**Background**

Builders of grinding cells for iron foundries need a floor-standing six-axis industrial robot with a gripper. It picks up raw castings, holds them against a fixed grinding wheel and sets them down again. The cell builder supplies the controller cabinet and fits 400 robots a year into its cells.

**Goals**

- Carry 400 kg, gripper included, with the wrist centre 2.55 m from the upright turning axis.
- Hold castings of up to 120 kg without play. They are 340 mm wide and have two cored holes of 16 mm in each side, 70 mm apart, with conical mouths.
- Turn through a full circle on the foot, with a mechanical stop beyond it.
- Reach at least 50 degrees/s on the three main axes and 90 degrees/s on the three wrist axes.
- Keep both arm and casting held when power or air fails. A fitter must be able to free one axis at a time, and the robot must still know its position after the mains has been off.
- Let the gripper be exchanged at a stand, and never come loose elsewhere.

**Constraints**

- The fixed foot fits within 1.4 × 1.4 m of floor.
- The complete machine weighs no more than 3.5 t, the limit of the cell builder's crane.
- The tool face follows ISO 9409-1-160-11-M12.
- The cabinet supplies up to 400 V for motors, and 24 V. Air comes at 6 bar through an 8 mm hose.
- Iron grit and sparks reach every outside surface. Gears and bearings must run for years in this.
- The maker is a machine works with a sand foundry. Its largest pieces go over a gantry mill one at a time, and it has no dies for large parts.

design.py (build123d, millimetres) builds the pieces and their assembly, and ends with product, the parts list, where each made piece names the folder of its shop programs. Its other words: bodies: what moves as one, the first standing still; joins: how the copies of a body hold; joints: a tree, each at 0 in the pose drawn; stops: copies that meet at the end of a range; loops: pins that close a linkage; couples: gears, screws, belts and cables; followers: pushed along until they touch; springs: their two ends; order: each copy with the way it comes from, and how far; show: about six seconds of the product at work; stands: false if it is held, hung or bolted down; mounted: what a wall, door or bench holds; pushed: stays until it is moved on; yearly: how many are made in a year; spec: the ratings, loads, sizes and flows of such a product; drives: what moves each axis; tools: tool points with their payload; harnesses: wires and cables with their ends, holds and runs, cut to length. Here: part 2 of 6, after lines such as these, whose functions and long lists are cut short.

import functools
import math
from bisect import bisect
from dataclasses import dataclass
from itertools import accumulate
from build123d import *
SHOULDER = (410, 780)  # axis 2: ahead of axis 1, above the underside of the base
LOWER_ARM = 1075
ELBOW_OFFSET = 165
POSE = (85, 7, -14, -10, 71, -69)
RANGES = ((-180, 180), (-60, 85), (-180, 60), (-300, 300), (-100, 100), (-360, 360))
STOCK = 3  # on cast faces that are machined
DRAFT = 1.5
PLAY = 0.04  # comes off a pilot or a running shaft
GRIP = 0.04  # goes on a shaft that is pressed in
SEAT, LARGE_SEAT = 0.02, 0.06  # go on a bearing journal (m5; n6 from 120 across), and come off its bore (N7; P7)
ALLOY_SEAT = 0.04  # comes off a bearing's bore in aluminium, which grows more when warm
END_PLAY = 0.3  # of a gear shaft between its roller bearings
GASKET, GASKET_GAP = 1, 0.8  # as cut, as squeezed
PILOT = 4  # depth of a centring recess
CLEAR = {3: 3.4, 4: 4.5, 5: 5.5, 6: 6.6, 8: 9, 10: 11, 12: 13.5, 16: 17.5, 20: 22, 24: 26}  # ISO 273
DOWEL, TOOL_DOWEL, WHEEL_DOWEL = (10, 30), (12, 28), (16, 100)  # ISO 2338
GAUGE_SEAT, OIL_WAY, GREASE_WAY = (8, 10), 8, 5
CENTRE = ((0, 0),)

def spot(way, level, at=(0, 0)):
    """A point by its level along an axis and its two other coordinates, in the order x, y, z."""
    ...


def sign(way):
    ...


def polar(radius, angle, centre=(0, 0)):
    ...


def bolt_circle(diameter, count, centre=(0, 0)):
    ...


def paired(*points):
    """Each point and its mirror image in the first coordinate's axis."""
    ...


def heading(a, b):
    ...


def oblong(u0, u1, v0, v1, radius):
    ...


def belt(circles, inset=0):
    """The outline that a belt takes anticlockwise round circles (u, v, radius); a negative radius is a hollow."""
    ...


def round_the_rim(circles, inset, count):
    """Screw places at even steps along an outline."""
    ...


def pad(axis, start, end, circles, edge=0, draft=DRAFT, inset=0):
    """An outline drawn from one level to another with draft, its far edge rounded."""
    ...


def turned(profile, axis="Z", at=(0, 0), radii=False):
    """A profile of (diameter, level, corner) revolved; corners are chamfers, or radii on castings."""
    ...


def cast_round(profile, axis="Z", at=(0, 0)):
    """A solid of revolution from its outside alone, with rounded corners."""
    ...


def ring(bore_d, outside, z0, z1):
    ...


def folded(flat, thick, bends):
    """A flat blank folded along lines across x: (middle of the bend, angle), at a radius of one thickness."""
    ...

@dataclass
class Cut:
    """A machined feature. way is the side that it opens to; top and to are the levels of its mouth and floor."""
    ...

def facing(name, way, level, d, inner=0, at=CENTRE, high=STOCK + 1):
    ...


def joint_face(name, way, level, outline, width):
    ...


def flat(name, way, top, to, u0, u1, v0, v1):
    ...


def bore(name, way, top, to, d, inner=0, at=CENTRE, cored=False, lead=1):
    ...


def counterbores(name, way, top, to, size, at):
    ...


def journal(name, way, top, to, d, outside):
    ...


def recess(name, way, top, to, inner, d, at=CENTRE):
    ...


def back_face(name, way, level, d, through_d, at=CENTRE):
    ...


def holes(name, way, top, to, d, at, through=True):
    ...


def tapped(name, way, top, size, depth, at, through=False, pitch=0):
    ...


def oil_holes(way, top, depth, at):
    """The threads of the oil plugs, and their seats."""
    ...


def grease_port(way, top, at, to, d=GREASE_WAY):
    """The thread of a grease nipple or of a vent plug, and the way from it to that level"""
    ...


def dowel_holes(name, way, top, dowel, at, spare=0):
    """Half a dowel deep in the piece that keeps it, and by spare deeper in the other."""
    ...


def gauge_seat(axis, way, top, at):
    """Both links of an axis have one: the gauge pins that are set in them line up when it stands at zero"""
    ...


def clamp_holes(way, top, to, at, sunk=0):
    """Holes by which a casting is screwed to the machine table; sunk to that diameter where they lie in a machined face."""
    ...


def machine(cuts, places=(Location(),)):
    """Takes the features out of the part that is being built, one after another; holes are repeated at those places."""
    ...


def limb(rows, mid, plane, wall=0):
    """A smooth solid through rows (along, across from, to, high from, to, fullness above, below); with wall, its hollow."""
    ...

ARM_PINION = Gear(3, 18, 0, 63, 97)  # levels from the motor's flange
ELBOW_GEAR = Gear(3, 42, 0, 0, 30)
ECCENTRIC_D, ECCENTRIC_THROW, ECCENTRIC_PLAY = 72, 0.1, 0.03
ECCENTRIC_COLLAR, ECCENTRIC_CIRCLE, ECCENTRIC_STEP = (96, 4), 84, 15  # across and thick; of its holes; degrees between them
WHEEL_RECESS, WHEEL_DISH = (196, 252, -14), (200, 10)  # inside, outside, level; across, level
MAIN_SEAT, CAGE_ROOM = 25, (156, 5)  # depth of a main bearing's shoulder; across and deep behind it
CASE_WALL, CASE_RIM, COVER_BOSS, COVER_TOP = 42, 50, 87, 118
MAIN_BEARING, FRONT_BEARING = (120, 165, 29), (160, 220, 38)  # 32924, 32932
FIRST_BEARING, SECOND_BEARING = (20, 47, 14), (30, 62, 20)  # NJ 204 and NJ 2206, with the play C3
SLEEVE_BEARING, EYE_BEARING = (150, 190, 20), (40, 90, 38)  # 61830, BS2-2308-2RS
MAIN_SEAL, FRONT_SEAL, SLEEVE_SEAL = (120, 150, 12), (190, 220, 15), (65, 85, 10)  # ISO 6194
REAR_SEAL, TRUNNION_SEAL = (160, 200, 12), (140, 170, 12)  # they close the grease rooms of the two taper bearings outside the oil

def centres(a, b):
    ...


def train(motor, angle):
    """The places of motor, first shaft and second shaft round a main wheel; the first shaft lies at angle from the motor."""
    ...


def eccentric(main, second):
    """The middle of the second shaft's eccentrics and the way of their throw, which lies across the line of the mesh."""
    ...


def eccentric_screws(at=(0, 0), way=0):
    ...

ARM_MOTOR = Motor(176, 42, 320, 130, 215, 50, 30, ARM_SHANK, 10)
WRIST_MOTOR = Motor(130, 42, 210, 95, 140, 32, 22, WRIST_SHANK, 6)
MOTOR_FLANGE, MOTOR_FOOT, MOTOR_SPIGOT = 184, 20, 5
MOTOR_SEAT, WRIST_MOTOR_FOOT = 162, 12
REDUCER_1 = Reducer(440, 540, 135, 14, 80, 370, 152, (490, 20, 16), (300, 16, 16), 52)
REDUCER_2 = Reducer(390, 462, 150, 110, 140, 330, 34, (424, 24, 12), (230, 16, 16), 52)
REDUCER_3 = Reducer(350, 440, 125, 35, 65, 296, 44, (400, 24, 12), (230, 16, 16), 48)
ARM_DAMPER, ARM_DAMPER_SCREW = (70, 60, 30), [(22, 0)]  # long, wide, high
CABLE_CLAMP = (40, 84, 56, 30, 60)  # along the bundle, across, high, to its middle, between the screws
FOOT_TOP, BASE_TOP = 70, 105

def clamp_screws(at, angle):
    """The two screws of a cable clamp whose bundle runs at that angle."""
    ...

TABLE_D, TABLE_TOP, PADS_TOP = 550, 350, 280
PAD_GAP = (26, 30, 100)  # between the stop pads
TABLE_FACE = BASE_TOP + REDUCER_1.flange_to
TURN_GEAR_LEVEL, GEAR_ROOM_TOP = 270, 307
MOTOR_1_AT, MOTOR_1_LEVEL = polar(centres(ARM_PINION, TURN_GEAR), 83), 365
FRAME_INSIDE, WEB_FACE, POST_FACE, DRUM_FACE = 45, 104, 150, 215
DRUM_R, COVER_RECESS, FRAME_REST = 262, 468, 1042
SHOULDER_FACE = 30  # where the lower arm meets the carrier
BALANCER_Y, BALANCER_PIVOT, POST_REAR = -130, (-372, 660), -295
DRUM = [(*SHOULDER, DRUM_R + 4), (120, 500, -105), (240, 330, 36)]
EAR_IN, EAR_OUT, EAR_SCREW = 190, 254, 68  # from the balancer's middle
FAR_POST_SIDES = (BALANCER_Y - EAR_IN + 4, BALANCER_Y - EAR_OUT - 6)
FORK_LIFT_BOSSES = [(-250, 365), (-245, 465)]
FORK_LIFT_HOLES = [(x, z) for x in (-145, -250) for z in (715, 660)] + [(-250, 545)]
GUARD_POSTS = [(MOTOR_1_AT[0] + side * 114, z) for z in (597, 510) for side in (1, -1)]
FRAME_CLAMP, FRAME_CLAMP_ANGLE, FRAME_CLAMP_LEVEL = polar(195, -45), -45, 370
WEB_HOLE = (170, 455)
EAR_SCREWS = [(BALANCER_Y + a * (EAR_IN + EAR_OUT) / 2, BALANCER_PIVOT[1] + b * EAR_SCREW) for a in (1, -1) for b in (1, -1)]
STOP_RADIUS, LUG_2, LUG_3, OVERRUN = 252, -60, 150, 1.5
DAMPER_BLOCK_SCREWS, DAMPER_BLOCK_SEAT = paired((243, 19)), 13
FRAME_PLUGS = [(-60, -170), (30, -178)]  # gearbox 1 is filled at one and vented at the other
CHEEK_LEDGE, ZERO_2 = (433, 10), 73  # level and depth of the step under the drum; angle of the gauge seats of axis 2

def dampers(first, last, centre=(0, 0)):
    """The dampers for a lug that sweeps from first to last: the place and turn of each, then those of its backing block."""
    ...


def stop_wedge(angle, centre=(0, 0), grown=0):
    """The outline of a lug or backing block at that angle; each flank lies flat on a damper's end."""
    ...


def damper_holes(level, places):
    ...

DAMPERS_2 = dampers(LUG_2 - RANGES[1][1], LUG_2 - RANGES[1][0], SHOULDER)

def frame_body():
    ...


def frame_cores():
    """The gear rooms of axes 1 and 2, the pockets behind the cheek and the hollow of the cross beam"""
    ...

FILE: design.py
FRAME_CUTS = [
    clamp_holes("+Z", TABLE_TOP, TABLE_FACE - STOCK, [polar(240, -18), polar(240, -72), polar(240, -108)], sunk=24),
    clamp_holes("+Y", WEB_FACE, FRAME_INSIDE, [(-40, 640), (90, 640), (26, 470)]),
    facing("underside", "-Z", TABLE_FACE, TABLE_D + 6, 420),
    bore("pilot of reducer 1", "-Z", TABLE_FACE, BASE_TOP + REDUCER_1.high + 2, REDUCER_1.body, 400, cored=True),
    bore("sleeve bearing seat", "-Z", GEAR_ROOM_TOP, GEAR_ROOM_TOP + SLEEVE_BEARING[2], SLEEVE_BEARING[1] + PLAY, 128, cored=True),
    bore("inner ring relief", "-Z", GEAR_ROOM_TOP + SLEEVE_BEARING[2], GEAR_ROOM_TOP + SLEEVE_BEARING[2] + 3, 178, 128, lead=0),
    bore("seal seat", "-Z", GEAR_ROOM_TOP + SLEEVE_BEARING[2] + 3, TABLE_TOP - 6, MAIN_SEAL[1], 128),
    tapped("case screws of reducer 1", "-Z", TABLE_FACE, 16, 36, bolt_circle(*REDUCER_1.case_screws[:2])),
    flat("seat of motor 1", "+Z", MOTOR_1_LEVEL + 9, MOTOR_1_LEVEL, MOTOR_1_AT[0] - 95, MOTOR_1_AT[0] + 95,
         MOTOR_1_AT[1] - MOTOR_FLANGE / 2 + 2, MOTOR_1_AT[1] + 106),
    bore("spigot of motor 1", "+Z", MOTOR_1_LEVEL, MOTOR_1_LEVEL - MOTOR_SPIGOT - 1, ARM_MOTOR.spigot, at=[MOTOR_1_AT]),
    bore("pinion room", "+Z", MOTOR_1_LEVEL - MOTOR_SPIGOT - 1, MOTOR_1_LEVEL - ARM_PINION.z1 - 4, 68, at=[MOTOR_1_AT], lead=0),
    tapped("screws of motor 1", "+Z", MOTOR_1_LEVEL, 12, 18, bolt_circle(ARM_MOTOR.screw_circle, 4, MOTOR_1_AT)),
    tapped("cable clamp screws", "+Z", FRAME_CLAMP_LEVEL, 8, 21, clamp_screws(FRAME_CLAMP, FRAME_CLAMP_ANGLE)),
    *oil_holes("+Z", TABLE_TOP, TABLE_TOP - GEAR_ROOM_TOP, FRAME_PLUGS),
    bore("cover recess", "+Y", DRUM_FACE, SHOULDER_FACE + REDUCER_2.flange_from, COVER_RECESS, 376, [SHOULDER], cored=True),
    bore("pilot of reducer 2", "+Y", SHOULDER_FACE + REDUCER_2.flange_from, FRAME_INSIDE - 1, REDUCER_2.body, 376, [SHOULDER], cored=True),
    tapped("case screws of reducer 2", "+Y", SHOULDER_FACE + REDUCER_2.flange_from, 12, 32, bolt_circle(*REDUCER_2.case_screws[:2], SHOULDER)),
    bore("cable hole", "+Y", WEB_FACE, FRAME_INSIDE - 1, 48, at=[WEB_HOLE], lead=2),
    tapped("guard posts", "+Y", WEB_FACE, 10, 22, GUARD_POSTS),
    tapped("fork lift bosses", "+Y", DRUM_FACE - 10, 20, 36, FORK_LIFT_BOSSES),
    tapped("fork lift holes", "+Y", POST_FACE, 16, 28, FORK_LIFT_HOLES),
    flat("near ear seat", "+Y", POST_FACE, FRAME_INSIDE - 1, POST_REAR - 20, POST_REAR, BALANCER_PIVOT[1] - 105, BALANCER_PIVOT[1] + 105),
    flat("far ear seat", "-Y", FAR_POST_SIDES[1], FAR_POST_SIDES[0] + 1, POST_REAR - 20, POST_REAR, BALANCER_PIVOT[1] - 105, BALANCER_PIVOT[1] + 105),
    *damper_holes(FRAME_INSIDE, DAMPERS_2),
    tapped("ear screws", "-X", POST_REAR, 16, 30, EAR_SCREWS),
    gauge_seat(1, "-X", PAD_GAP[0] / 2 - TABLE_D / 2, (0, TABLE_FACE + 14)),
]
STOP_PITCH, STOP_HOLE_LEVEL = 18, 248
STOP_PADS = [Rot(0, 0, STOP_PITCH * (k + 0.5)) for k in range(360 // STOP_PITCH)]
STOP_HOLE = tapped("stop blocks", "+X", TABLE_D / 2, 16, 22, [(0, STOP_HOLE_LEVEL)])
DRUM_SEAT, DRUM_SEAT_PLACE = gauge_seat(2, "+X", DRUM[0][2], (FRAME_INSIDE + 18, 0)), Pos(spot("Y", 0, SHOULDER)) * Rot(0, -ZERO_2, 0)


def make_frame():
    with BuildPart() as frame:
        add(frame_body())
        add(frame_cores(), mode=Mode.SUBTRACT)
        machine(FRAME_CUTS)
        machine([STOP_HOLE], STOP_PADS)
        machine([DRUM_SEAT], [DRUM_SEAT_PLACE])
    return frame.part


STOP_BLOCK, STOP_BLOCK_LEVEL = (350, 32, 60), 215  # its nose: reach from axis 1, wide, thick
STOP_BLOCK_SEAT, STOP_WING_SEAT, STOP_WINGS = TABLE_D / 2 + 42, TABLE_D / 2 + 22, [Rot(0, 0, side * STOP_PITCH) for side in (1, -1)]
STOP_BLOCK_SCREW = [(0, STOP_HOLE_LEVEL - STOP_BLOCK_LEVEL)]
STOP_BLOCK_CUTS = [counterbores("screw seat", "+X", STOP_BLOCK[0], STOP_BLOCK_SEAT, 16, STOP_BLOCK_SCREW),
                   holes("screw", "+X", STOP_BLOCK_SEAT, TABLE_D / 2 - 1, CLEAR[16], STOP_BLOCK_SCREW)]
STOP_WING_HOLE = holes("outer screws", "+X", STOP_WING_SEAT, TABLE_D / 2 - 1, CLEAR[16], STOP_BLOCK_SCREW)


def stop_block_blank():
    """Its wings lie on the pads to both sides."""
    reach, half, slant = STOP_BLOCK[0], STOP_BLOCK[1] / 2, math.radians(STOP_PITCH)
    side = [(reach, half), ((STOP_WING_SEAT - half * math.sin(slant)) / math.cos(slant), half),
            *(polar(24, STOP_PITCH + 90, polar(r, STOP_PITCH)) for r in (STOP_WING_SEAT, 250))]
    with BuildSketch() as blank:
        Polygon(*side, *[(u, -v) for u, v in reversed(side)], align=None)
        add(Rot(0, 0, 180) * belt([(0, 0, TABLE_D / 2)]), mode=Mode.SUBTRACT)
        fillet(blank.vertices().group_by(Axis.X)[-1], 3)
    return blank.sketch


def make_stop_block():
    blank = stop_block_blank()
    with BuildPart() as block:
        extrude(blank, STOP_BLOCK[2])
        machine(STOP_BLOCK_CUTS)
        machine([STOP_WING_HOLE], STOP_WINGS)
    return block.part


DAMPER_BLOCK_CUTS = [counterbores("screw seats", "+Z", ARM_DAMPER[2], DAMPER_BLOCK_SEAT, 16, DAMPER_BLOCK_SCREWS),
                     holes("screws", "+Z", DAMPER_BLOCK_SEAT, 0, CLEAR[16], DAMPER_BLOCK_SCREWS)]


def make_damper_block():
    """Takes the blow that a lug gives the damper"""
    with BuildPart() as block:
        extrude(belt(stop_wedge(0)), ARM_DAMPER[2])
        machine(DAMPER_BLOCK_CUTS)
    return block.part


SHOULDER_COVER_IN, MOTOR_2_LEVEL, SHOULDER_SCREW_SEAT = SHOULDER_FACE + REDUCER_2.flange_to, 216, 202
SHOULDER_COVER_D, SHOULDER_COVER_FACE = 458, 211
SHOULDER_PLUGS = [polar(168, 55), polar(168, -90)]


def shoulder_cover_body():
    room = SHOULDER_FACE + REDUCER_2.high + 4
    with BuildPart() as body:
        add(turned([(0, room), (REDUCER_2.body - 10, room, 3), (REDUCER_2.body - 6, SHOULDER_COVER_IN - STOCK), (SHOULDER_COVER_D + 2, SHOULDER_COVER_IN - STOCK),
                    (SHOULDER_COVER_D, SHOULDER_COVER_FACE, 4), (0, SHOULDER_COVER_FACE)], "Y", radii=True))
        add(pad("Y", SHOULDER_COVER_FACE - 2, MOTOR_2_LEVEL + STOCK, oblong(-102, 102, -102, 102, 24), draft=10))
    return body.part


SHOULDER_COVER_CUTS = [
    *oil_holes("+Y", SHOULDER_COVER_FACE, 28, SHOULDER_PLUGS),
    facing("joint face", "-Y", SHOULDER_COVER_IN, SHOULDER_COVER_D + 8, 376),
    bore("pilot", "-Y", SHOULDER_COVER_IN, SHOULDER_FACE + REDUCER_2.high + 1, REDUCER_2.body, 370),
    flat("motor seat", "+Y", MOTOR_2_LEVEL + STOCK + 1, MOTOR_2_LEVEL, -108, 108, -108, 108),
    bore("motor spigot", "+Y", MOTOR_2_LEVEL, MOTOR_2_LEVEL - MOTOR_SPIGOT - 1, ARM_MOTOR.spigot),
    bore("shaft hole", "+Y", MOTOR_2_LEVEL - MOTOR_SPIGOT - 1, SHOULDER_FACE + REDUCER_2.high + 3, 60, lead=0),
    tapped("motor screws", "+Y", MOTOR_2_LEVEL, 12, 18, bolt_circle(ARM_MOTOR.screw_circle, 4)),
    counterbores("screw seats", "+Y", SHOULDER_COVER_FACE, SHOULDER_SCREW_SEAT, 12, bolt_circle(*REDUCER_2.case_screws[:2])),
    holes("screw holes", "+Y", SHOULDER_SCREW_SEAT, SHOULDER_COVER_IN, CLEAR[12], bolt_circle(*REDUCER_2.case_screws[:2])),
]


def make_shoulder_cover():
    with BuildPart() as cover:
        add(shoulder_cover_body())
        machine(SHOULDER_COVER_CUTS)
    return cover.part


GUARD_THICK, GUARD_BOTTOM, GUARD_BACK = 3, 352, 312
GUARD_BENDS = [(128, -90), (186, 90)]
GUARD_HALF = [(0, 185), (215, 185), (300, 142), (318, 130), (318, 98), (285, 90)]  # up the flat blank, from the middle
GUARD_BEND = math.pi / 2 * 1.38 * GUARD_THICK
GUARD_LEDGE = GUARD_BENDS[1][0] - GUARD_BENDS[0][0] - GUARD_BEND + 3 * GUARD_THICK


def guard_blank():
    rise = GUARD_LEDGE - GUARD_BOTTOM + 2 * GUARD_BEND - 6 * GUARD_THICK
    with BuildSketch() as blank:
        Polygon(*[(u, -v) for u, v in GUARD_HALF], *reversed(GUARD_HALF), align=None)
        fillet(blank.vertices(), 8)
        with Locations(*[(z + rise, x - MOTOR_1_AT[0]) for x, z in GUARD_POSTS]):
            Circle(CLEAR[10] / 2, mode=Mode.SUBTRACT)
    return blank.sketch


def make_motor_guard():
    legs = folded(guard_blank(), GUARD_THICK, GUARD_BENDS)
    with BuildPart() as guard:
        add(legs)
    return guard.part


GUARD_POST = [(0, -18), (10, -18, 1), (10, -4), (7.6, -4), (7.6, 0), (24, 0, 0.5), (24, GUARD_BACK - WEB_FACE, 0.5), (0, GUARD_BACK - WEB_FACE)]
GUARD_POST_CUTS = [tapped("guard screw", "+Z", GUARD_BACK - WEB_FACE, 10, 22, CENTRE), holes("tommy hole", "+X", 12, -12, 6, [(0, 150)])]


def make_guard_post():
    """Behind the guard"""
    with BuildPart() as post:
        add(turned(GUARD_POST))
        machine(GUARD_POST_CUTS)
    return post.part


# ---------------------------------------------------------------- balancer: x from its pivot toward the eye
EYE_PIN_AT = polar(190, 189)  # on the lower arm
BARREL_REAR, BARREL_FRONT, SPRING_FRONT = -205, 473, 442
BARREL = [(366, BARREL_REAR - STOCK), (366, -168, 8), (330, -155, 10), (330, 70, 60), (320, 110, 60), (320, BARREL_FRONT - 8, 22),
          (190, BARREL_FRONT - 4), (180, BARREL_FRONT + STOCK)]
BARREL_BORE, SLEEVE_PILOT, ROD_D, ROD_THREAD = 292, 110, 60, 36
BUSH, WIPER = (ROD_D, 65, 60), (ROD_D, 70, 7)  # ISO 3547, ISO 6195
BARREL_SCREWS, SLEEVE_SCREWS, BALANCER_CAP_SCREWS = bolt_circle(336, 8), bolt_circle(144, 6), bolt_circle(176, 6)
REAR_PLATE = (368, 15, 84)  # across corners, thick, hole
JACK_HOLES = bolt_circle(116, 2)  # two M16 press the piston forward while the eye pin is fitted or drawn
LIFTING_LUGS = paired((115, 170))
PISTON_SEAT, OUTER_SEAT, PISTON_BACK = -148, -160, -178
# Outside, wire, coils, seat. Wound to opposite hands, they pull 29 to 67 kN at 320 to 740 MPa
OUTER_SPRING, INNER_SPRING, SPRING_FREE = (280, 36, 8.5, OUTER_SEAT), (196, 25, 12.5, PISTON_SEAT), 750
OUTER_SPIGOT, INNER_SPIGOT, SPIGOT_HIGH = *(spring[0] - 2 * spring[1] - 3 for spring in (OUTER_SPRING, INNER_SPRING)), 14
EYE_R, EYE_WIDE, EYE_FACE, EYE_NECK, EYE_THREAD = 62, 56, 18.5, 104, 49
EAR_R, EAR_FOOT = 70, 35
EAR_BEARING, EAR_SEAL = (60, 95, 26), (70, 95, 10)  # NCF 3012, whose ribs also hold the barrel sideways; ISO 6194
PIVOT_SHOULDER, PIVOT_END = EAR_IN + 15, EAR_IN + 43
BUSH_BORE = ROD_D + 0.12  # as sold; pressed in, it leaves the rod 0.08 of play


def barrel_body():
    with BuildPart() as body:
        add(cast_round(BARREL, "X"))
        for side in (1, -1):
            add(cast_round([(124, side * 140), (112, side * (EAR_IN - 4), 4), (EAR_SEAL[0] + 8, side * (EAR_IN - 4)),
                            (EAR_SEAL[0] + 4, side * PIVOT_END)], "Y"))
            for x, z in LIFTING_LUGS:
                add(pad("Y", 0, side * 11, [(x, z, 18), (x, z * 0.88, 28)], draft=3))
    return body.part


def barrel_core():
    """Its front end centres both springs"""
    nest, pilot = OUTER_SPRING[0] + 5, SLEEVE_PILOT - 2 * STOCK
    return cast_round([(BARREL_BORE, BARREL_REAR - 110), (BARREL_BORE, SPRING_FRONT - 36), (nest, SPRING_FRONT - 20), (nest, SPRING_FRONT, 2),
                       (INNER_SPIGOT, SPRING_FRONT, 2), (INNER_SPIGOT - 4, SPRING_FRONT - SPIGOT_HIGH, 3), (pilot, SPRING_FRONT - SPIGOT_HIGH, 6),
                       (pilot, BARREL_FRONT + 80)], "X")


BARREL_CUTS = [
    clamp_holes("+Y", 11, -11, [(x, z * 1.02) for x, z in LIFTING_LUGS]),
    clamp_holes("+X", -148, BARREL_REAR - STOCK, bolt_circle(347, 4), sunk=16),
    facing("rear face", "-X", BARREL_REAR, 372, 286),
    tapped("rear plate screws", "-X", BARREL_REAR, 12, 28, BARREL_SCREWS),
    facing("front face", "+X", BARREL_FRONT, 196, 98),
    bore("sleeve pilot", "+X", BARREL_FRONT, SPRING_FRONT - SPIGOT_HIGH - 1, SLEEVE_PILOT, 98, cored=True),
    tapped("sleeve screws", "+X", BARREL_FRONT, 10, 19, SLEEVE_SCREWS),
    *[journal("trunnion", way, sign(way) * top, sign(way) * to, d, 120) for way in ("+Y", "-Y")
      for top, to, d in ((PIVOT_END, PIVOT_SHOULDER, EAR_BEARING[0] + SEAT), (PIVOT_SHOULDER, EAR_IN - 2, EAR_SEAL[0]))],
]


def make_balancer_barrel():
    with BuildPart() as barrel:
        add(barrel_body())
        add(barrel_core(), mode=Mode.SUBTRACT)
        machine(BARREL_CUTS)
    return barrel.part


REAR_PLATE_CUTS = [holes("barrel screws", "+Z", REAR_PLATE[1], 0, CLEAR[12], BARREL_SCREWS),
                   tapped("cap screws", "+Z", REAR_PLATE[1], 6, REAR_PLATE[1], BALANCER_CAP_SCREWS, through=True),
                   tapped("jack screws", "+Z", REAR_PLATE[1], 16, REAR_PLATE[1], JACK_HOLES, through=True)]


def rear_plate_blank():
    with BuildSketch() as blank:
        RegularPolygon(REAR_PLATE[0] / 2, 8, rotation=22.5)
        fillet(blank.vertices(), 20)
        Circle(REAR_PLATE[2] / 2, mode=Mode.SUBTRACT)
    return blank.sketch


def make_balancer_plate():
    blank = rear_plate_blank()
    with BuildPart() as plate:
        extrude(blank, REAR_PLATE[1])
        machine(REAR_PLATE_CUTS)
    return plate.part


BALANCER_CAP = [(0, 20), (84, 20, 8), (140, -STOCK), (198, -STOCK), (196, 8, 2), (152, 8, 4), (92, 27, 8), (0, 27)]
BALANCER_CAP_CUTS = [facing("joint face", "-Z", 0, 204, 120), holes("screws", "+Z", 8, 0, CLEAR[6], BALANCER_CAP_SCREWS)]


def make_balancer_cap():
    with BuildPart() as cap:
        add(turned(BALANCER_CAP, radii=True))
        machine(BALANCER_CAP_CUTS)
    return cap.part


EAR_BASE = POST_REAR - BALANCER_PIVOT[0]
EAR = [(0, 0, EAR_R), (EAR_BASE - 6, -82, 10), (EAR_BASE - 6, 82, 10)]
EAR_HALF = (EAR_OUT - EAR_IN) / 2
EAR_SHOULDER, EAR_NIPPLE = PIVOT_SHOULDER + EAR_BEARING[2] - EAR_IN - EAR_HALF, (15, 0)
EAR_CUTS = [
    flat("foot", "+X", EAR_BASE + 5, EAR_BASE, -45, 45, -105, 105),
    *[flat("screw seat", "-X", -50, EAR_BASE - EAR_FOOT, -15, 15, *sorted((side * (EAR_SCREW - 15), side * 105))) for side in (1, -1)],
    holes("screws", "-X", EAR_BASE - EAR_FOOT, EAR_BASE, CLEAR[16], paired((0, EAR_SCREW))),
    bore("bearing seat", "-Y", -EAR_HALF, EAR_SHOULDER, EAR_BEARING[1] - SEAT),
    bore("grease room", "-Y", EAR_SHOULDER, EAR_SHOULDER + 11, EAR_BEARING[1] - 10, lead=0),
    tapped("grease nipple", "-X", -EAR_R, 6, 8, [EAR_NIPPLE]),
    holes("grease way", "-X", -EAR_R, 6 - EAR_BEARING[1] / 2, GREASE_WAY, [EAR_NIPPLE]),
]


def ear_body():
    with BuildPart() as body:
        for side in (1, -1):
            add(pad("Y", 0, side * EAR_HALF, EAR, edge=5))
    return body.part


def make_balancer_ear():
    with BuildPart() as ear:
        add(ear_body())
        machine(EAR_CUTS)
    return ear.part


GUIDE_END, GUIDE_FLANGE = BARREL_FRONT - 205, BARREL_FRONT + 15
WIPER_SEAT, GUIDE_SPIGOT = GUIDE_FLANGE - WIPER[2], SLEEVE_PILOT - 0.15
GUIDE_CROSSING = WIPER_SEAT - BUSH[2] - 9  # where grease passes from the nipple's way to the room between the bushes
GUIDE_NIPPLE, GUIDE_PLUG = ("+Z", GUIDE_FLANGE, (45, 0)), ("+X", SLEEVE_PILOT / 2, (0, GUIDE_CROSSING))
ROD_GUIDE = [(BUSH[1], GUIDE_END, 1), (86, GUIDE_END, 3), (86, GUIDE_CROSSING - 40), (GUIDE_SPIGOT, GUIDE_CROSSING - 10),
             (GUIDE_SPIGOT, BARREL_FRONT), (170, BARREL_FRONT, 1), (170, GUIDE_FLANGE, 2), (WIPER[1], GUIDE_FLANGE, 1),
             (WIPER[1], WIPER_SEAT), (BUSH[1], WIPER_SEAT, 1), (BUSH[1], WIPER_SEAT - BUSH[2]), (62, WIPER_SEAT - BUSH[2]),
             (62, GUIDE_END + BUSH[2]), (BUSH[1], GUIDE_END + BUSH[2])]
ROD_GUIDE_CUTS = [holes("screws", "+Z", GUIDE_FLANGE, BARREL_FRONT, CLEAR[10], SLEEVE_SCREWS),
                  *grease_port(*GUIDE_PLUG, ROD_D / 2), *grease_port(*GUIDE_NIPPLE, GUIDE_CROSSING, OIL_WAY)]
PISTON = [(37, PISTON_BACK, 1), (282, PISTON_BACK, 2), (282, OUTER_SEAT, 1), (OUTER_SPIGOT, OUTER_SEAT), (OUTER_SPIGOT, PISTON_SEAT, 2),
          (INNER_SPIGOT, PISTON_SEAT), (INNER_SPIGOT, PISTON_SEAT + SPIGOT_HIGH, 3), (ROD_D, PISTON_SEAT + SPIGOT_HIGH, 1), (ROD_D, PISTON_SEAT),
          (37, PISTON_SEAT)]


def make_rod_guide():
    with BuildPart() as guide:
        add(turned(ROD_GUIDE))
        machine(ROD_GUIDE_CUTS)
    return guide.part


def make_piston():
    with BuildPart() as piston:
        add(turned(PISTON))
    return piston.part


EYE_IN_FRAME = polar(math.hypot(*EYE_PIN_AT), heading((0, 0), EYE_PIN_AT) - POSE[1], SHOULDER)
EYE_LEVEL = math.dist(EYE_IN_FRAME, BALANCER_PIVOT)
ROD_LENGTH = round(EYE_LEVEL - EYE_NECK - PISTON_SEAT)
ROD_SHIFT = EYE_LEVEL - EYE_NECK - ROD_LENGTH - PISTON_SEAT
ROD = [(0, -54), (ROD_THREAD, -54, 2.5), (ROD_THREAD, -8), (31.5, -8), (31.5, 0), (ROD_D - PLAY, 0, 1), (ROD_D - PLAY, ROD_LENGTH, 1),
       (31.5, ROD_LENGTH), (31.5, ROD_LENGTH + 8), (ROD_THREAD, ROD_LENGTH + 8), (ROD_THREAD, ROD_LENGTH + 44, 2.5), (0, ROD_LENGTH + 44)]


def make_balancer_rod():
    with BuildPart() as rod:
        add(turned(ROD))
    return rod.part


EYE = [(0, 0, EYE_R), (-EYE_NECK + 6, 24, 10), (-EYE_NECK + 6, -24, 10)]
EYE_CUTS = [
    flat("neck face", "-X", -EYE_NECK - 5, -EYE_NECK, -42, 42, -48, 48),
    Cut("tap", "rod thread", "-X", -EYE_NECK, EYE_THREAD - EYE_NECK, ROD_THREAD, pitch=3),
    flat("way for the pin sleeve", "+Y", EYE_WIDE / 2, EYE_FACE, 10, EYE_R + 14, -40, 40),
    bore("bearing seat", "+Y", EYE_WIDE / 2, -EYE_BEARING[2] / 2, EYE_BEARING[1] - SEAT),
    bore("shoulder", "+Y", -EYE_BEARING[2] / 2, -EYE_WIDE / 2 - 1, 80, lead=0),
    tapped("grease nipple", "+Z", EYE_R, 6, 7, CENTRE),
    holes("grease way", "+Z", EYE_R, EYE_BEARING[1] / 2 - 1, 5, CENTRE),
]


def eye_body():
    with BuildPart() as body:
        for side in (1, -1):
            add(pad("Y", 0, side * EYE_WIDE / 2, EYE, edge=4))
    return body.part


def make_rod_eye():
    with BuildPart() as eye:
        add(eye_body())
        machine(EYE_CUTS)
    return eye.part


def fitted_length(spring):
    return SPRING_FRONT - spring[3] - ROD_SHIFT


def make_spring(spring):
    """The room that the coils take"""
    with BuildPart() as coil:
        add(ring(spring[0] - 2 * spring[1], spring[0], 0, fitted_length(spring)))
    return coil.part


# ---------------------------------------------------------------- lower arm: z from axis 2 to axis 3
ARM_PARTING, ARM_WALL, HUB_R = -275, 20, 250
ARM_PLANE = Plane((0, 0, 0), (0, 0, 1), (0, 1, 0))
ARM_ROWS = [  # z, rear and front edge, outer and inner face, fullness inside and outside
    (20, -190, 228, -292, 0, 5, 3), (130, -150, 250, -294, 4, 6, 3), (240, -108, 256, -296, 2, 6, 3), (350, -108, 246, -306, -28, 6, 3),
    (520, -165, 223, -345, -118, 6, 4), (700, -212, 215, -388, -208, 5, 5), (850, -234, 222, -402, -243, 4, 6),
    (960, -238, 228, -404, -248, 3, 6), (1060, -226, 222, -404, -249, 3, 6)]
ELBOW_FACE, LOWER_HUB_OUT, UPPER_HUB_OUT = -235, -304, -412
HUB_WALL, HUB_OPENING = 35, 288
LOWER_HUB = [(2 * HUB_R - 2, LOWER_HUB_OUT - STOCK, 8), (2 * HUB_R, ARM_PARTING), (2 * HUB_R - 14, 16, 44), (372, 16, 6),
             (362, SHOULDER_FACE + PILOT + STOCK)]
UPPER_HUB = [(2 * HUB_R - 8, UPPER_HUB_OUT - STOCK, 50), (2 * HUB_R, ARM_PARTING), (2 * HUB_R - 2, ELBOW_FACE - 5, 18), (340, ELBOW_FACE - 5, 4),
             (330, ELBOW_FACE + PILOT + STOCK)]
EYE_SLOT = [(*EYE_PIN_AT, 74), (-275, 150, 55), (-330, -200, 50), (-130, -290, 60)]
SLOT_HALF, PIN_D, PIN_END = 36, 50, -52
PIN_RELIEF, PIN_RELIEF_END, PIN_CORE = 60, -200, 38  # room for the boring head
HARNESS_X, HARNESS_WINDOW, ARM_CLAMP, STRAP_RISE = 40, (320, 610, 44), 212, 190
GUARD_SCREWS, GUARD_SEAT = [(HARNESS_X + side * 66, 470) for side in (1, -1)], -372
LOWER_COVER = [(0, 0, 178), (*EYE_PIN_AT, 46)]
LOWER_COVER_SCREWS = bolt_circle(330, 6)
UPPER_COVER_SCREWS = bolt_circle(330, 6, (0, LOWER_ARM))
HUB_COVER_THICK, STRIP_THICK = 4, 5
GAUGE_BOSS, GAUGE_BOSS_TOP, ZERO_3 = polar(295, ZERO_2), 8, -40  # the gauge seats of axis 3 lie that far below it


def lower_arm_body():
    with BuildPart() as body:
        add(limb(ARM_ROWS, ARM_PARTING, ARM_PLANE))
        add(cast_round(LOWER_HUB, "Y").rotate(Axis.Y, 90))
        add(Pos(0, 0, LOWER_ARM) * cast_round(UPPER_HUB, "Y").rotate(Axis.Y, -90))
        for angle, hub, top in ((LUG_2, (0, 0), FRAME_INSIDE - 3), (LUG_3, (0, LOWER_ARM), ELBOW_FACE + REDUCER_3.flange_to - 3)):
            add(pad("Y", ARM_PARTING, top, stop_wedge(angle, hub, (top - ARM_PARTING - 15) * math.tan(math.radians(DRAFT))), edge=2))
        add(cast_round([(34, -30), (26, GAUGE_BOSS_TOP, 2)], "Y", GAUGE_BOSS))
        for at in GUARD_SCREWS:
            add(cast_round([(22, GUARD_SEAT), (30, -322)], "Y", at))
    return body.part


def lower_arm_core():
    """The hollow, with its openings in the hubs and the harness window"""
    lower_seat, upper_seat = SHOULDER_FACE - HUB_WALL - STOCK, ELBOW_FACE - HUB_WALL - STOCK
    with BuildPart() as core:
        add(limb([(150, -110, 190, -290, -10, 5, 3), *ARM_ROWS[2:7], (940, -190, 190, -398, -262, 3, 5)], ARM_PARTING + 15, ARM_PLANE, ARM_WALL))
        add(cast_round([(HUB_OPENING - 8, LOWER_HUB_OUT - 50), (HUB_OPENING, LOWER_HUB_OUT - STOCK), (HUB_OPENING + 2, LOWER_HUB_OUT + 22),
                        (464, LOWER_HUB_OUT + 22, 10), (454, lower_seat, 24), (170, lower_seat), (160, SHOULDER_FACE + 50)], "Y").rotate(Axis.Y, 90))
        add(Pos(0, 0, LOWER_ARM) * cast_round([(HUB_OPENING - 8, UPPER_HUB_OUT - 50), (HUB_OPENING, UPPER_HUB_OUT - STOCK), (HUB_OPENING + 2, UPPER_HUB_OUT + 20),
                                               (460, UPPER_HUB_OUT + 20, 36), (464, upper_seat, 10), (170, upper_seat),
                                               (160, ELBOW_FACE + 50)], "Y").rotate(Axis.Y, -90))
        add(pad("Y", -270, -420, oblong(HARNESS_X - HARNESS_WINDOW[2], HARNESS_X + HARNESS_WINDOW[2], *HARNESS_WINDOW[:2], 24)))
        add(pad("Y", LOWER_HUB_OUT + 10, 10, [(*EYE_PIN_AT, 43), (*polar(250, 189), 56)], draft=0), mode=Mode.SUBTRACT)
    return core.part


def eye_slot():
    pin_hole = [(PIN_RELIEF, LOWER_HUB_OUT - 40), (PIN_RELIEF, PIN_RELIEF_END), (PIN_CORE, PIN_RELIEF_END + 12), (PIN_CORE, -16, 12)]
    return pad("Y", BALANCER_Y - SLOT_HALF, BALANCER_Y + SLOT_HALF, EYE_SLOT) + cast_round(pin_hole, "Y", EYE_PIN_AT)


LOWER_ARM_CUTS = [
    *[clamp_holes(way, top, to, [(165, 385), (-35, 420)]) for way, top, to in (("+Y", -35, -130), ("-Y", -330, -240))],
    clamp_holes("+Y", -215, -405, [(120, 770), (-110, 770)]),
    *[cut for level, at, reducer, out in ((SHOULDER_FACE, (0, 0), REDUCER_2, LOWER_HUB_OUT), (ELBOW_FACE, (0, LOWER_ARM), REDUCER_3, UPPER_HUB_OUT))
      for cut in (facing("outer hub face", "-Y", out, 2 * HUB_R + 4, HUB_OPENING - 10, [at]),
                  facing("seat of the carrier screws", "-Y", level - HUB_WALL, 256, 160, [at]),
                  facing("inner hub face", "+Y", level + PILOT, reducer.carrier + 44, reducer.carrier - 20, [at]),
                  bore("carrier pilot", "+Y", level + PILOT, level, reducer.carrier, 156, [at]),
                  holes("carrier screws", "+Y", level, level - HUB_WALL, CLEAR[16], bolt_circle(*reducer.output_screws[:2], at)))],
    Cut("line_bore", "eye pin bores", "-Y", PIN_RELIEF_END, PIN_END, PIN_D, [EYE_PIN_AT]),
    flat("gate", "-Y", LOWER_HUB_OUT, ARM_PARTING + 40, -55, 55, -HUB_R - 20, STOCK - HUB_R),
    tapped("lower cover screws", "-Y", LOWER_HUB_OUT, 6, 14, LOWER_COVER_SCREWS),
    tapped("upper cover screws", "-Y", UPPER_HUB_OUT, 6, 14, UPPER_COVER_SCREWS),
    tapped("cable clamp screws", "-Y", LOWER_HUB_OUT, 8, 15, clamp_screws((HARNESS_X, ARM_CLAMP), 90)),
    tapped("guard screws", "-Y", GUARD_SEAT, 6, 15, GUARD_SCREWS),
    gauge_seat(2, "+Y", GAUGE_BOSS_TOP, GAUGE_BOSS),
    gauge_seat(3, "+X", HUB_R - 2, (ARM_PARTING - 10, LOWER_ARM + ZERO_3)),
]


def make_lower_arm():
    with BuildPart() as arm:
        add(lower_arm_body())
        add(lower_arm_core(), mode=Mode.SUBTRACT)
        add(eye_slot(), mode=Mode.SUBTRACT)
        machine(LOWER_ARM_CUTS)
    return arm.part


PIN_SHOULDER = BALANCER_Y - EYE_BEARING[2] / 2
EYE_PIN = [(0, LOWER_HUB_OUT), (PIN_D - PLAY, LOWER_HUB_OUT, 1), (PIN_D - PLAY, PIN_SHOULDER, 1), (EYE_BEARING[0] + SEAT, PIN_SHOULDER),
           (EYE_BEARING[0] + SEAT, PIN_END - 1, 1), (0, PIN_END - 1)]
EYE_PIN_CUTS = [tapped("puller thread", "-Z", LOWER_HUB_OUT, 16, 28, CENTRE)]
PIN_SLEEVE = [(EYE_BEARING[0] + 0.12, PIN_SHOULDER + EYE_BEARING[2], 0.5), (PIN_D + GRIP, PIN_SHOULDER + EYE_BEARING[2], 0.5),
              (PIN_D + GRIP, PIN_END, 1), (EYE_BEARING[0] + 0.12, PIN_END)]


def make_eye_pin():
    with BuildPart() as pin:
        add(turned(EYE_PIN))
        machine(EYE_PIN_CUTS)
    return pin.part


def make_pin_sleeve():
    with BuildPart() as sleeve:
        add(turned(PIN_SLEEVE))
    return sleeve.part


def make_lower_hub_cover():
    """Its lobe keeps the eye pin in"""
    with BuildPart() as cover:
        with BuildSketch():
            add(belt(LOWER_COVER))
            with Locations(*LOWER_COVER_SCREWS):
                Circle(CLEAR[6] / 2, mode=Mode.SUBTRACT)
        extrude(amount=HUB_COVER_THICK)
    return cover.part


ELBOW_GROMMET = (120, 132, 148)  # bore, groove, outside


def make_upper_hub_cover():
    with BuildPart() as cover:
        with BuildSketch():
            Circle(LOWER_COVER[0][2])
            Circle(ELBOW_GROMMET[1] / 2, mode=Mode.SUBTRACT)
            with Locations(*LOWER_COVER_SCREWS):
                Circle(CLEAR[6] / 2, mode=Mode.SUBTRACT)
        extrude(amount=HUB_COVER_THICK)
    return cover.part


STRIP_END = 840


def make_harness_strip():
    """Carries the harness up inside the lower arm"""
    with BuildPart() as strip:
        with BuildSketch() as outline:
            with Locations((HARNESS_X, ARM_CLAMP)):
                Rectangle(CABLE_CLAMP[1], CABLE_CLAMP[0] + 4)
                Polygon((-35, 0), (35, 0), (15, STRIP_END - ARM_CLAMP), (-15, STRIP_END - ARM_CLAMP), align=None)
            fillet(outline.vertices(), 3)
            with Locations(*clamp_screws((HARNESS_X, ARM_CLAMP), 90)):
                Circle(CLEAR[8] / 2, mode=Mode.SUBTRACT)
        extrude(amount=STRIP_THICK)
    return strip.part


SHIELD_WALL, SHIELD_HALF, SHIELD_BUSH = 4, 86, 13
SHIELD_FACE = GUARD_SEAT - SHIELD_WALL
GUARD_BUSH = [(CLEAR[6], 0), (SHIELD_BUSH + 0.08, 0, 0.5), (SHIELD_BUSH + 0.08, SHIELD_WALL), (18, SHIELD_WALL), (18, SHIELD_WALL + 1), (CLEAR[6], SHIELD_WALL + 1)]
SHIELD_EDGE = [(-318, 290), (-322, 400), (-346, 500), (GUARD_SEAT + 2, 610)]  # where it follows the arm


def shield_trough(wall):
    """The guard's section with its draft, longer and deeper than the guard."""
    with BuildPart() as trough:
        with BuildSketch():
            with Locations((HARNESS_X, SHIELD_FACE + wall)):
                Polygon((wall - SHIELD_HALF, 0), (SHIELD_HALF - wall, 0), (SHIELD_HALF - wall + 4, 100), (wall - SHIELD_HALF - 4, 100), align=None)
        extrude(amount=LOWER_ARM)
    return trough.part


def make_cable_guard():
    with BuildPart() as guard:
        add(shield_trough(0))
        fillet(guard.edges().filter_by(Axis.Z).group_by(Axis.Y)[0], SHIELD_WALL)
        add(shield_trough(SHIELD_WALL), mode=Mode.SUBTRACT)
        with BuildSketch(Plane.YZ.offset(HARNESS_X)):
            Polygon(*SHIELD_EDGE, (SHIELD_FACE, SHIELD_EDGE[-1][1] - 0.06), (SHIELD_FACE, SHIELD_EDGE[0][1] + 2), align=None)
        extrude(amount=2 * SHIELD_HALF, both=True, mode=Mode.INTERSECT)
        machine([holes("screws", "-Y", SHIELD_FACE, GUARD_SEAT, SHIELD_BUSH, GUARD_SCREWS)])
    return guard.part

# ---------------------------------------------------------------- gear cases of axes 4 and 5
def main_seat_cuts(way, top, at):
    shoulder, seal = (top - sign(way) * depth for depth in (MAIN_SEAT, MAIN_SEAT + CAGE_ROOM[1]))
    return [bore("main bearing seat", way, top, shoulder, MAIN_BEARING[1] - LARGE_SEAT, 138, [at], cored=True),
            bore("cage room", way, shoulder, seal, CAGE_ROOM[0], 138, [at], lead=0),
            bore("main seal seat", way, seal, top - sign(way) * (CASE_WALL + 4), MAIN_SEAL[1], 138, [at], cored=True)]


def shaft_seat_cuts(way, top, bearing, d, at, end_play=0):
    shoulder = top - sign(way) * (bearing[2] + end_play)
    return [bore("shaft bearing seat", way, top, shoulder, d, at=[at]),
            bore("inner ring relief", way, shoulder, shoulder - sign(way) * 1.5, bearing[1] - 7, at=[at], lead=0)]


def eccentric_seat_cuts(way, top, main, second, end_play=0):
    """top: the level of the bearing's outer face; the seat begins under the eccentric's collar."""
    (d, outside, wide), collar = SECOND_BEARING, top - sign(way) * ECCENTRIC_COLLAR[1]
    at, throw = eccentric(main, second)
    return [*shaft_seat_cuts(way, collar, (d, outside, wide - ECCENTRIC_COLLAR[1]), ECCENTRIC_D, at, end_play),
            tapped("eccentric screws", way, collar, 5, 10, eccentric_screws(at, throw))]


def gear_case_cuts(way, floor, main, shafts):
    """The seats in the floor of a gear case, all cut from its open side."""
    motor, first, second = shafts

    def level(z):
        return floor + sign(way) * z

    return [
        bore("wheel room", way, level(CASE_RIM), floor, WHEEL_RECESS[1], 150, [main], cored=True, lead=0),
        recess("wheel recess", way, floor, level(WHEEL_RECESS[2]), *WHEEL_RECESS[:2], [main]),
        *main_seat_cuts(way, floor, main),
        *shaft_seat_cuts(way, floor, FIRST_BEARING, FIRST_BEARING[1] - SEAT, first),
        bore("pinion room", way, level(STOCK), level(WHEEL_RECESS[2] - ECCENTRIC_COLLAR[1]), ECCENTRIC_COLLAR[0] + 4, at=[second], lead=0),
        *eccentric_seat_cuts(way, level(WHEEL_RECESS[2]), main, second),
        bore("motor spigot", way, floor, level(-CASE_WALL - 4), WRIST_MOTOR.spigot, at=[motor]),
        back_face("motor seat", way, level(-CASE_WALL), MOTOR_SEAT, WRIST_MOTOR.spigot, [motor])]


def gear_cover_cuts(way, floor, main, shafts, outline, screws, dowels, plugs):
    """The cover carries bearings, so it lies on its case metal to metal, with anaerobic flange sealant."""
    inward = ("+" if way[0] == "-" else "-") + way[1]

    def level(z):
        return floor + sign(way) * z

    return [
        joint_face("joint face", inward, level(CASE_RIM), outline, 30),
        dowel_holes("dowels", inward, level(CASE_RIM), DOWEL, dowels, spare=1),
        *[facing("bearing boss", inward, level(face), d + 2, at=[at]) for at, (d, face) in zip(shafts[1:], BEARING_BOSSES)],
        *shaft_seat_cuts(inward, level(COVER_BOSS), FIRST_BEARING, FIRST_BEARING[1] - ALLOY_SEAT, shafts[1], END_PLAY),
        *eccentric_seat_cuts(inward, level(COVER_BOSS), main, shafts[2], END_PLAY),
        counterbores("screw seats", way, level(COVER_TOP), level(COVER_SCREW_SEAT), 8, screws),
        holes("screws", way, level(COVER_SCREW_SEAT), level(CASE_RIM), CLEAR[8], screws),
        *oil_holes(way, level(COVER_TOP), COVER_WALL, plugs)]


def gear_cover_body(way, floor, shafts, outline, rim, bosses=(), screws=()):
    """screws: those whose counterbores have a boss toward the oil."""
    def level(z):
        return floor + sign(way) * z

    with BuildPart() as room:
        add(pad(way[1], level(COVER_RIM), level(COVER_TOP - COVER_WALL), outline, edge=6, inset=rim))
        for at in screws:
            add(pad(way[1], level(COVER_TOP), level(SCREW_BOSS[1]), [(*at, SCREW_BOSS[0] / 2)]), mode=Mode.SUBTRACT)
    with BuildPart() as body:
        add(pad(way[1], level(COVER_RIM), level(COVER_TOP), outline, edge=24))
        add(room.part, mode=Mode.SUBTRACT)
        for at, (d, face) in zip(shafts[1:], BEARING_BOSSES):
            add(pad(way[1], level(COVER_TOP - COVER_WALL + 2), level(face - STOCK), [(*at, d / 2)], draft=5))
        for boss in bosses:
            add(pad(way[1], level(COVER_TOP - COVER_WALL + 2), level(COVER_BOSS + 5), [boss], draft=5))
    return body.part


def gasket(outlines, wide, size, screws, eye=0, thick=GASKET):
    """A band inside the joined outlines, with an eye of that radius round each screw"""
    with BuildPart() as sheet:
        with BuildSketch():
            for inset, mode in ((0, Mode.ADD), (wide, Mode.SUBTRACT)):
                for outline in outlines:
                    add(belt(outline, inset), mode=mode)
            for r, mode in ((eye, Mode.ADD), (CLEAR[size] / 2, Mode.SUBTRACT)):
                if r and screws:
                    with Locations(*screws):
                        Circle(r, mode=mode)
        extrude(amount=thick)
    return sheet.part


COVER_WALL, COVER_SCREW_SEAT, COVER_RIM = 12, 75, CASE_RIM - STOCK
SCREW_BOSS = (26, COVER_SCREW_SEAT - 6)  # across, level of its end
BEARING_BOSSES = ((72, COVER_BOSS), (108, COVER_BOSS + ECCENTRIC_COLLAR[1]))  # across, level

# ---------------------------------------------------------------- arm housing: origin on axis 3
TUBE_AXIS = (0, ELBOW_OFFSET)
FLOOR_4, HOUSING_FRONT = -178, 280
TRAIN_4 = train((155, -12), -70)
SHAFTS_4 = [(y, z + ELBOW_OFFSET) for y, z in TRAIN_4]
RIM_4, RIM_5 = 24, 21
CASE_4 = [(8, ELBOW_OFFSET + 14, 164), (*SHAFTS_4[2], 120), (*SHAFTS_4[1], 102), (*SHAFTS_4[0], 106)]
CASE_4_SCREWS, CASE_4_DOWELS = round_the_rim(CASE_4, 13, 12), round_the_rim(CASE_4, 12, 24)[3::12]
MOTOR_4_SCREWS = bolt_circle(WRIST_MOTOR.screw_circle, 4, SHAFTS_4[0])
KEY_HOLES = [polar(max(122, math.dist(TUBE_AXIS, at)), heading(TUBE_AXIS, at), TUBE_AXIS) for at in MOTOR_4_SCREWS]  # for a long key
HOUSING_BOSS, HOUSING_BOSS_TOP = (FLOOR_4 - 24, 8), 362
HOUSING_BARREL = [(300, FLOOR_4 + 20), (314, FLOOR_4 + 50), (314, 2, 3), (302, 12), (302, HOUSING_FRONT + STOCK, 8)]
ELBOW_DRUM = [(0, 0, 224), (-5, -85, 218), (30, -70, 222)]
DRUM_NEAR, MOTOR_3_LEVEL, MOTOR_3_AT = 12, 15, polar(centres(ARM_PINION, ELBOW_GEAR), -77)
REDUCER_3_SEAT, ELBOW_GEAR_LEVEL, ELBOW_WALL = ELBOW_FACE + REDUCER_3.flange_to, -80, -14
MOTOR_BOX, MOTOR_BOX_FACE = (-128, 256, 55, 251), 240
LID_SCREWS = [(x, z) for x in (-100, 60, 225) for z in (MOTOR_BOX[2] + 12, MOTOR_BOX[3] - 12)]
VALVE_LEVEL, VALVE_SCREWS = 368, [(225, 0), (185, 0), (-25, 0), (-65, 0)]
ELBOW_BRACKET_SCREWS = [polar(131, 180 + a, TUBE_AXIS) for a in (-22, 22)]
ELBOW_CLAMP, ELBOW_CLAMP_ANGLE, ELBOW_BRACKET_THICK = (-180, 225), 35, 10
DAMPERS_3 = dampers(LUG_3 + RANGES[2][0], LUG_3 + RANGES[2][1])
HOUSING_REST = 282
FRONT_SEAT, REAR_SEAL_SEAT = HOUSING_FRONT - 56, HOUSING_FRONT - 74  # their shoulders
FRONT_NIPPLE, FRONT_VENT = ("-Y", -151, (FRONT_SEAT - 3, ELBOW_OFFSET)), ("-Z", ELBOW_OFFSET - 151, (FRONT_SEAT + 40, 0))  # side, level, place
HOUSING_PLUGS = [(-105, -45), (20, -215)]
HOUSING_CLIPS = [((140, -225), 30), ((-60, -250), -20)]  # screw, way of the bundle
FACE_CLIPS = [(polar(135, angle, TUBE_AXIS), angle + 90) for angle in (85, -35)]
MOTOR_4_INLET, INLET_GROMMET = (180, 153), (21, 25, 32)  # bore, groove, outside
FLOOR_4_PLUGS, KEY_WALL = FLOOR_4 - WHEEL_RECESS[2], MOTOR_BOX[1] - 3
KEY_PLUGS = [(HOUSING_FRONT if math.dist(TUBE_AXIS, at) < 150 else KEY_WALL, at) for at in KEY_HOLES]
MOTOR_3_SEAT = (MOTOR_3_AT[0] - 96, MOTOR_3_AT[0] + 96, MOTOR_3_AT[1] - 96, MOTOR_3_AT[1] + 93)


def housing_body():
    x0, x1, z0, z1 = MOTOR_BOX
    with BuildPart() as body:
        add(pad("X", FLOOR_4 - CASE_RIM - STOCK, FLOOR_4 + CASE_WALL + STOCK + 2, CASE_4, draft=0))
        add(pad("Y", -200, 320, oblong(-400, FLOOR_4 + CASE_WALL + 8, -200, 500, 10), draft=1.2), mode=Mode.INTERSECT)
        add(cast_round(HOUSING_BARREL, "X", TUBE_AXIS))
        add(pad("Z", HOUSING_BOSS_TOP - 30, HOUSING_BOSS_TOP, [(*HOUSING_BOSS, 19)], edge=3, draft=5))
        add(pad("Y", 0, REDUCER_3_SEAT - STOCK, ELBOW_DRUM, draft=1.2))
        add(pad("Y", 0, DRUM_NEAR, ELBOW_DRUM, edge=10, draft=1.2))
        add(pad("Y", DRUM_NEAR - 2, MOTOR_3_LEVEL + STOCK, oblong(*MOTOR_3_SEAT, 14), draft=10))
        add(pad("Y", 0, MOTOR_BOX_FACE + STOCK, oblong(x0 - 30, x1 + 5, z0 - 5, z1 + 5, 30), draft=1.2))
        for x in (205, 80, -45):
            for side in (1, -1):
                add(pad("Y", 0, side * 22, oblong(x - 38, x + 38, 300, VALVE_LEVEL + (STOCK if x != 80 else -8), 6), draft=3))
    return body.part


def housing_cores():
    """The room for forearm and motor 4 with the gear case behind it, and the gear room of axis 3"""
    x0, x1, z0, z1 = MOTOR_BOX
    wall, shoulder = FLOOR_4 + CASE_WALL + STOCK, FRONT_SEAT + STOCK
    with BuildPart() as tube:
        add(pad("X", wall, 200, [(-22, 157, 70), (52, 112, 44), (10, 200, 92)], draft=0))
        add(cast_round([(159, FLOOR_4 - 5), (159, FLOOR_4 + MAIN_SEAT - STOCK), (144, FLOOR_4 + MAIN_SEAT - STOCK), (144, 170), (194, 196), (194, shoulder),
                        (FRONT_BEARING[1] - 6, shoulder), (FRONT_BEARING[1] - 6, HOUSING_FRONT + 80)], "X", TUBE_AXIS))
        add(pad("X", wall, 200, [(*TUBE_AXIS, 76)], draft=0))
        add(pad("X", FLOOR_4, FLOOR_4 - CASE_RIM - 20, CASE_4, draft=0, inset=RIM_4))
        add(pad("X", wall, x1 - 22, oblong(86, 226, z0 + 22, z1 - 22, 20), draft=0) - pad("X", 196, 300, [(*TUBE_AXIS, 135)], draft=0))
        add(pad("Y", 150, MOTOR_BOX_FACE + 40, oblong(x0 + 20, x1 - 21, z0 + 21, z1 - 21, 20)))
    pilot, floor = REDUCER_3.body - 2 * STOCK, ELBOW_FACE + REDUCER_3.high + 2 - STOCK
    with BuildPart() as gears:
        add(cast_round([(pilot - 6, REDUCER_3_SEAT - 45), (pilot, REDUCER_3_SEAT - STOCK), (pilot - 3, floor)], "Y"))
        add(pad("Y", floor - 1, ELBOW_WALL, [(0, 0, 73), (-125, 10, 38), (-5, -92, 160), (35, -80, 164), (168, 22, 40)], edge=10))
    return [tube.part, gears.part]


HOUSING_CUTS = [
    clamp_holes("+Y", DRUM_NEAR, REDUCER_3_SEAT - STOCK, [(-119, -242), (90, -260)], sunk=22),
    clamp_holes("+Y", 22, -22, [(80, 340)]),
    clamp_holes("+X", FLOOR_4 + CASE_WALL + 2, FLOOR_4 - CASE_RIM - STOCK, [polar(90, -25, SHAFTS_4[1]), polar(108, -95, SHAFTS_4[2])], sunk=16),
    joint_face("seat of reducer 3", "-Y", REDUCER_3_SEAT, ELBOW_DRUM, 140),
    bore("pilot of reducer 3", "-Y", REDUCER_3_SEAT, ELBOW_FACE + REDUCER_3.high + 2, REDUCER_3.body, 130, cored=True),
    bore("gear bearing seat", "-Y", ELBOW_WALL, ELBOW_WALL + FIRST_BEARING[2], FIRST_BEARING[1] - SEAT),
    bore("inner ring relief", "-Y", ELBOW_WALL + FIRST_BEARING[2], ELBOW_WALL + FIRST_BEARING[2] + 2, FIRST_BEARING[1] - 7, lead=0),
    tapped("case screws of reducer 3", "-Y", REDUCER_3_SEAT, 12, 24, bolt_circle(*REDUCER_3.case_screws[:2])),
    *damper_holes(REDUCER_3_SEAT, DAMPERS_3),
    flat("seat of motor 3", "+Y", MOTOR_3_LEVEL + STOCK + 1, MOTOR_3_LEVEL, *MOTOR_3_SEAT),
    bore("spigot of motor 3", "+Y", MOTOR_3_LEVEL, MOTOR_3_LEVEL - MOTOR_SPIGOT - 1, ARM_MOTOR.spigot, at=[MOTOR_3_AT]),
    bore("pinion hole", "+Y", MOTOR_3_LEVEL - MOTOR_SPIGOT - 1, ELBOW_WALL - 1, 68, at=[MOTOR_3_AT], lead=0),
    tapped("screws of motor 3", "+Y", MOTOR_3_LEVEL, 12, 18, bolt_circle(ARM_MOTOR.screw_circle, 4, MOTOR_3_AT)),
    *oil_holes("+Y", DRUM_NEAR, 26, HOUSING_PLUGS),
    tapped("cable clip screws", "+Y", DRUM_NEAR, 6, 14, [at for at, way in HOUSING_CLIPS]),
    flat("lid seat", "+Y", MOTOR_BOX_FACE + STOCK + 1, MOTOR_BOX_FACE, MOTOR_BOX[0] - 2, MOTOR_BOX[1] + 12, MOTOR_BOX[2] - 12, MOTOR_BOX[3] + 12),
    tapped("lid screws", "+Y", MOTOR_BOX_FACE, 6, 14, LID_SCREWS),
    flat("resting face", "+Y", HOUSING_REST + STOCK + 1, HOUSING_REST, FLOOR_4 - 66, FLOOR_4 + 60, 45, 110),
    flat("valve plate seats", "+Y", 23, -23, -100, 260, VALVE_LEVEL, VALVE_LEVEL + 24),
    facing("front face", "+X", HOUSING_FRONT, 306, 206, [TUBE_AXIS]),
    bore("front bearing seat", "+X", HOUSING_FRONT, FRONT_SEAT, FRONT_BEARING[1] - LARGE_SEAT, 188, [TUBE_AXIS], cored=True),
    bore("rear seal seat", "+X", FRONT_SEAT, REAR_SEAL_SEAT, REAR_SEAL[1], 188, [TUBE_AXIS], cored=True),
    *grease_port(*FRONT_NIPPLE, 1 - REAR_SEAL[1] / 2),
    *grease_port(*FRONT_VENT, ELBOW_OFFSET + 1 - FRONT_BEARING[1] / 2),
    tapped("harness bracket screws", "+X", HOUSING_FRONT, 10, 23, ELBOW_BRACKET_SCREWS),
    tapped("cable clip screws", "+X", HOUSING_FRONT, 6, 14, [at for at, way in FACE_CLIPS]),
    holes("cable inlet", "+X", MOTOR_BOX[1] - 3, MOTOR_BOX[1] - 24, INLET_GROMMET[1], [MOTOR_4_INLET]),
    facing("grommet seat", "+X", MOTOR_BOX[1] - 3, INLET_GROMMET[2] + 2, at=[MOTOR_4_INLET], high=6),
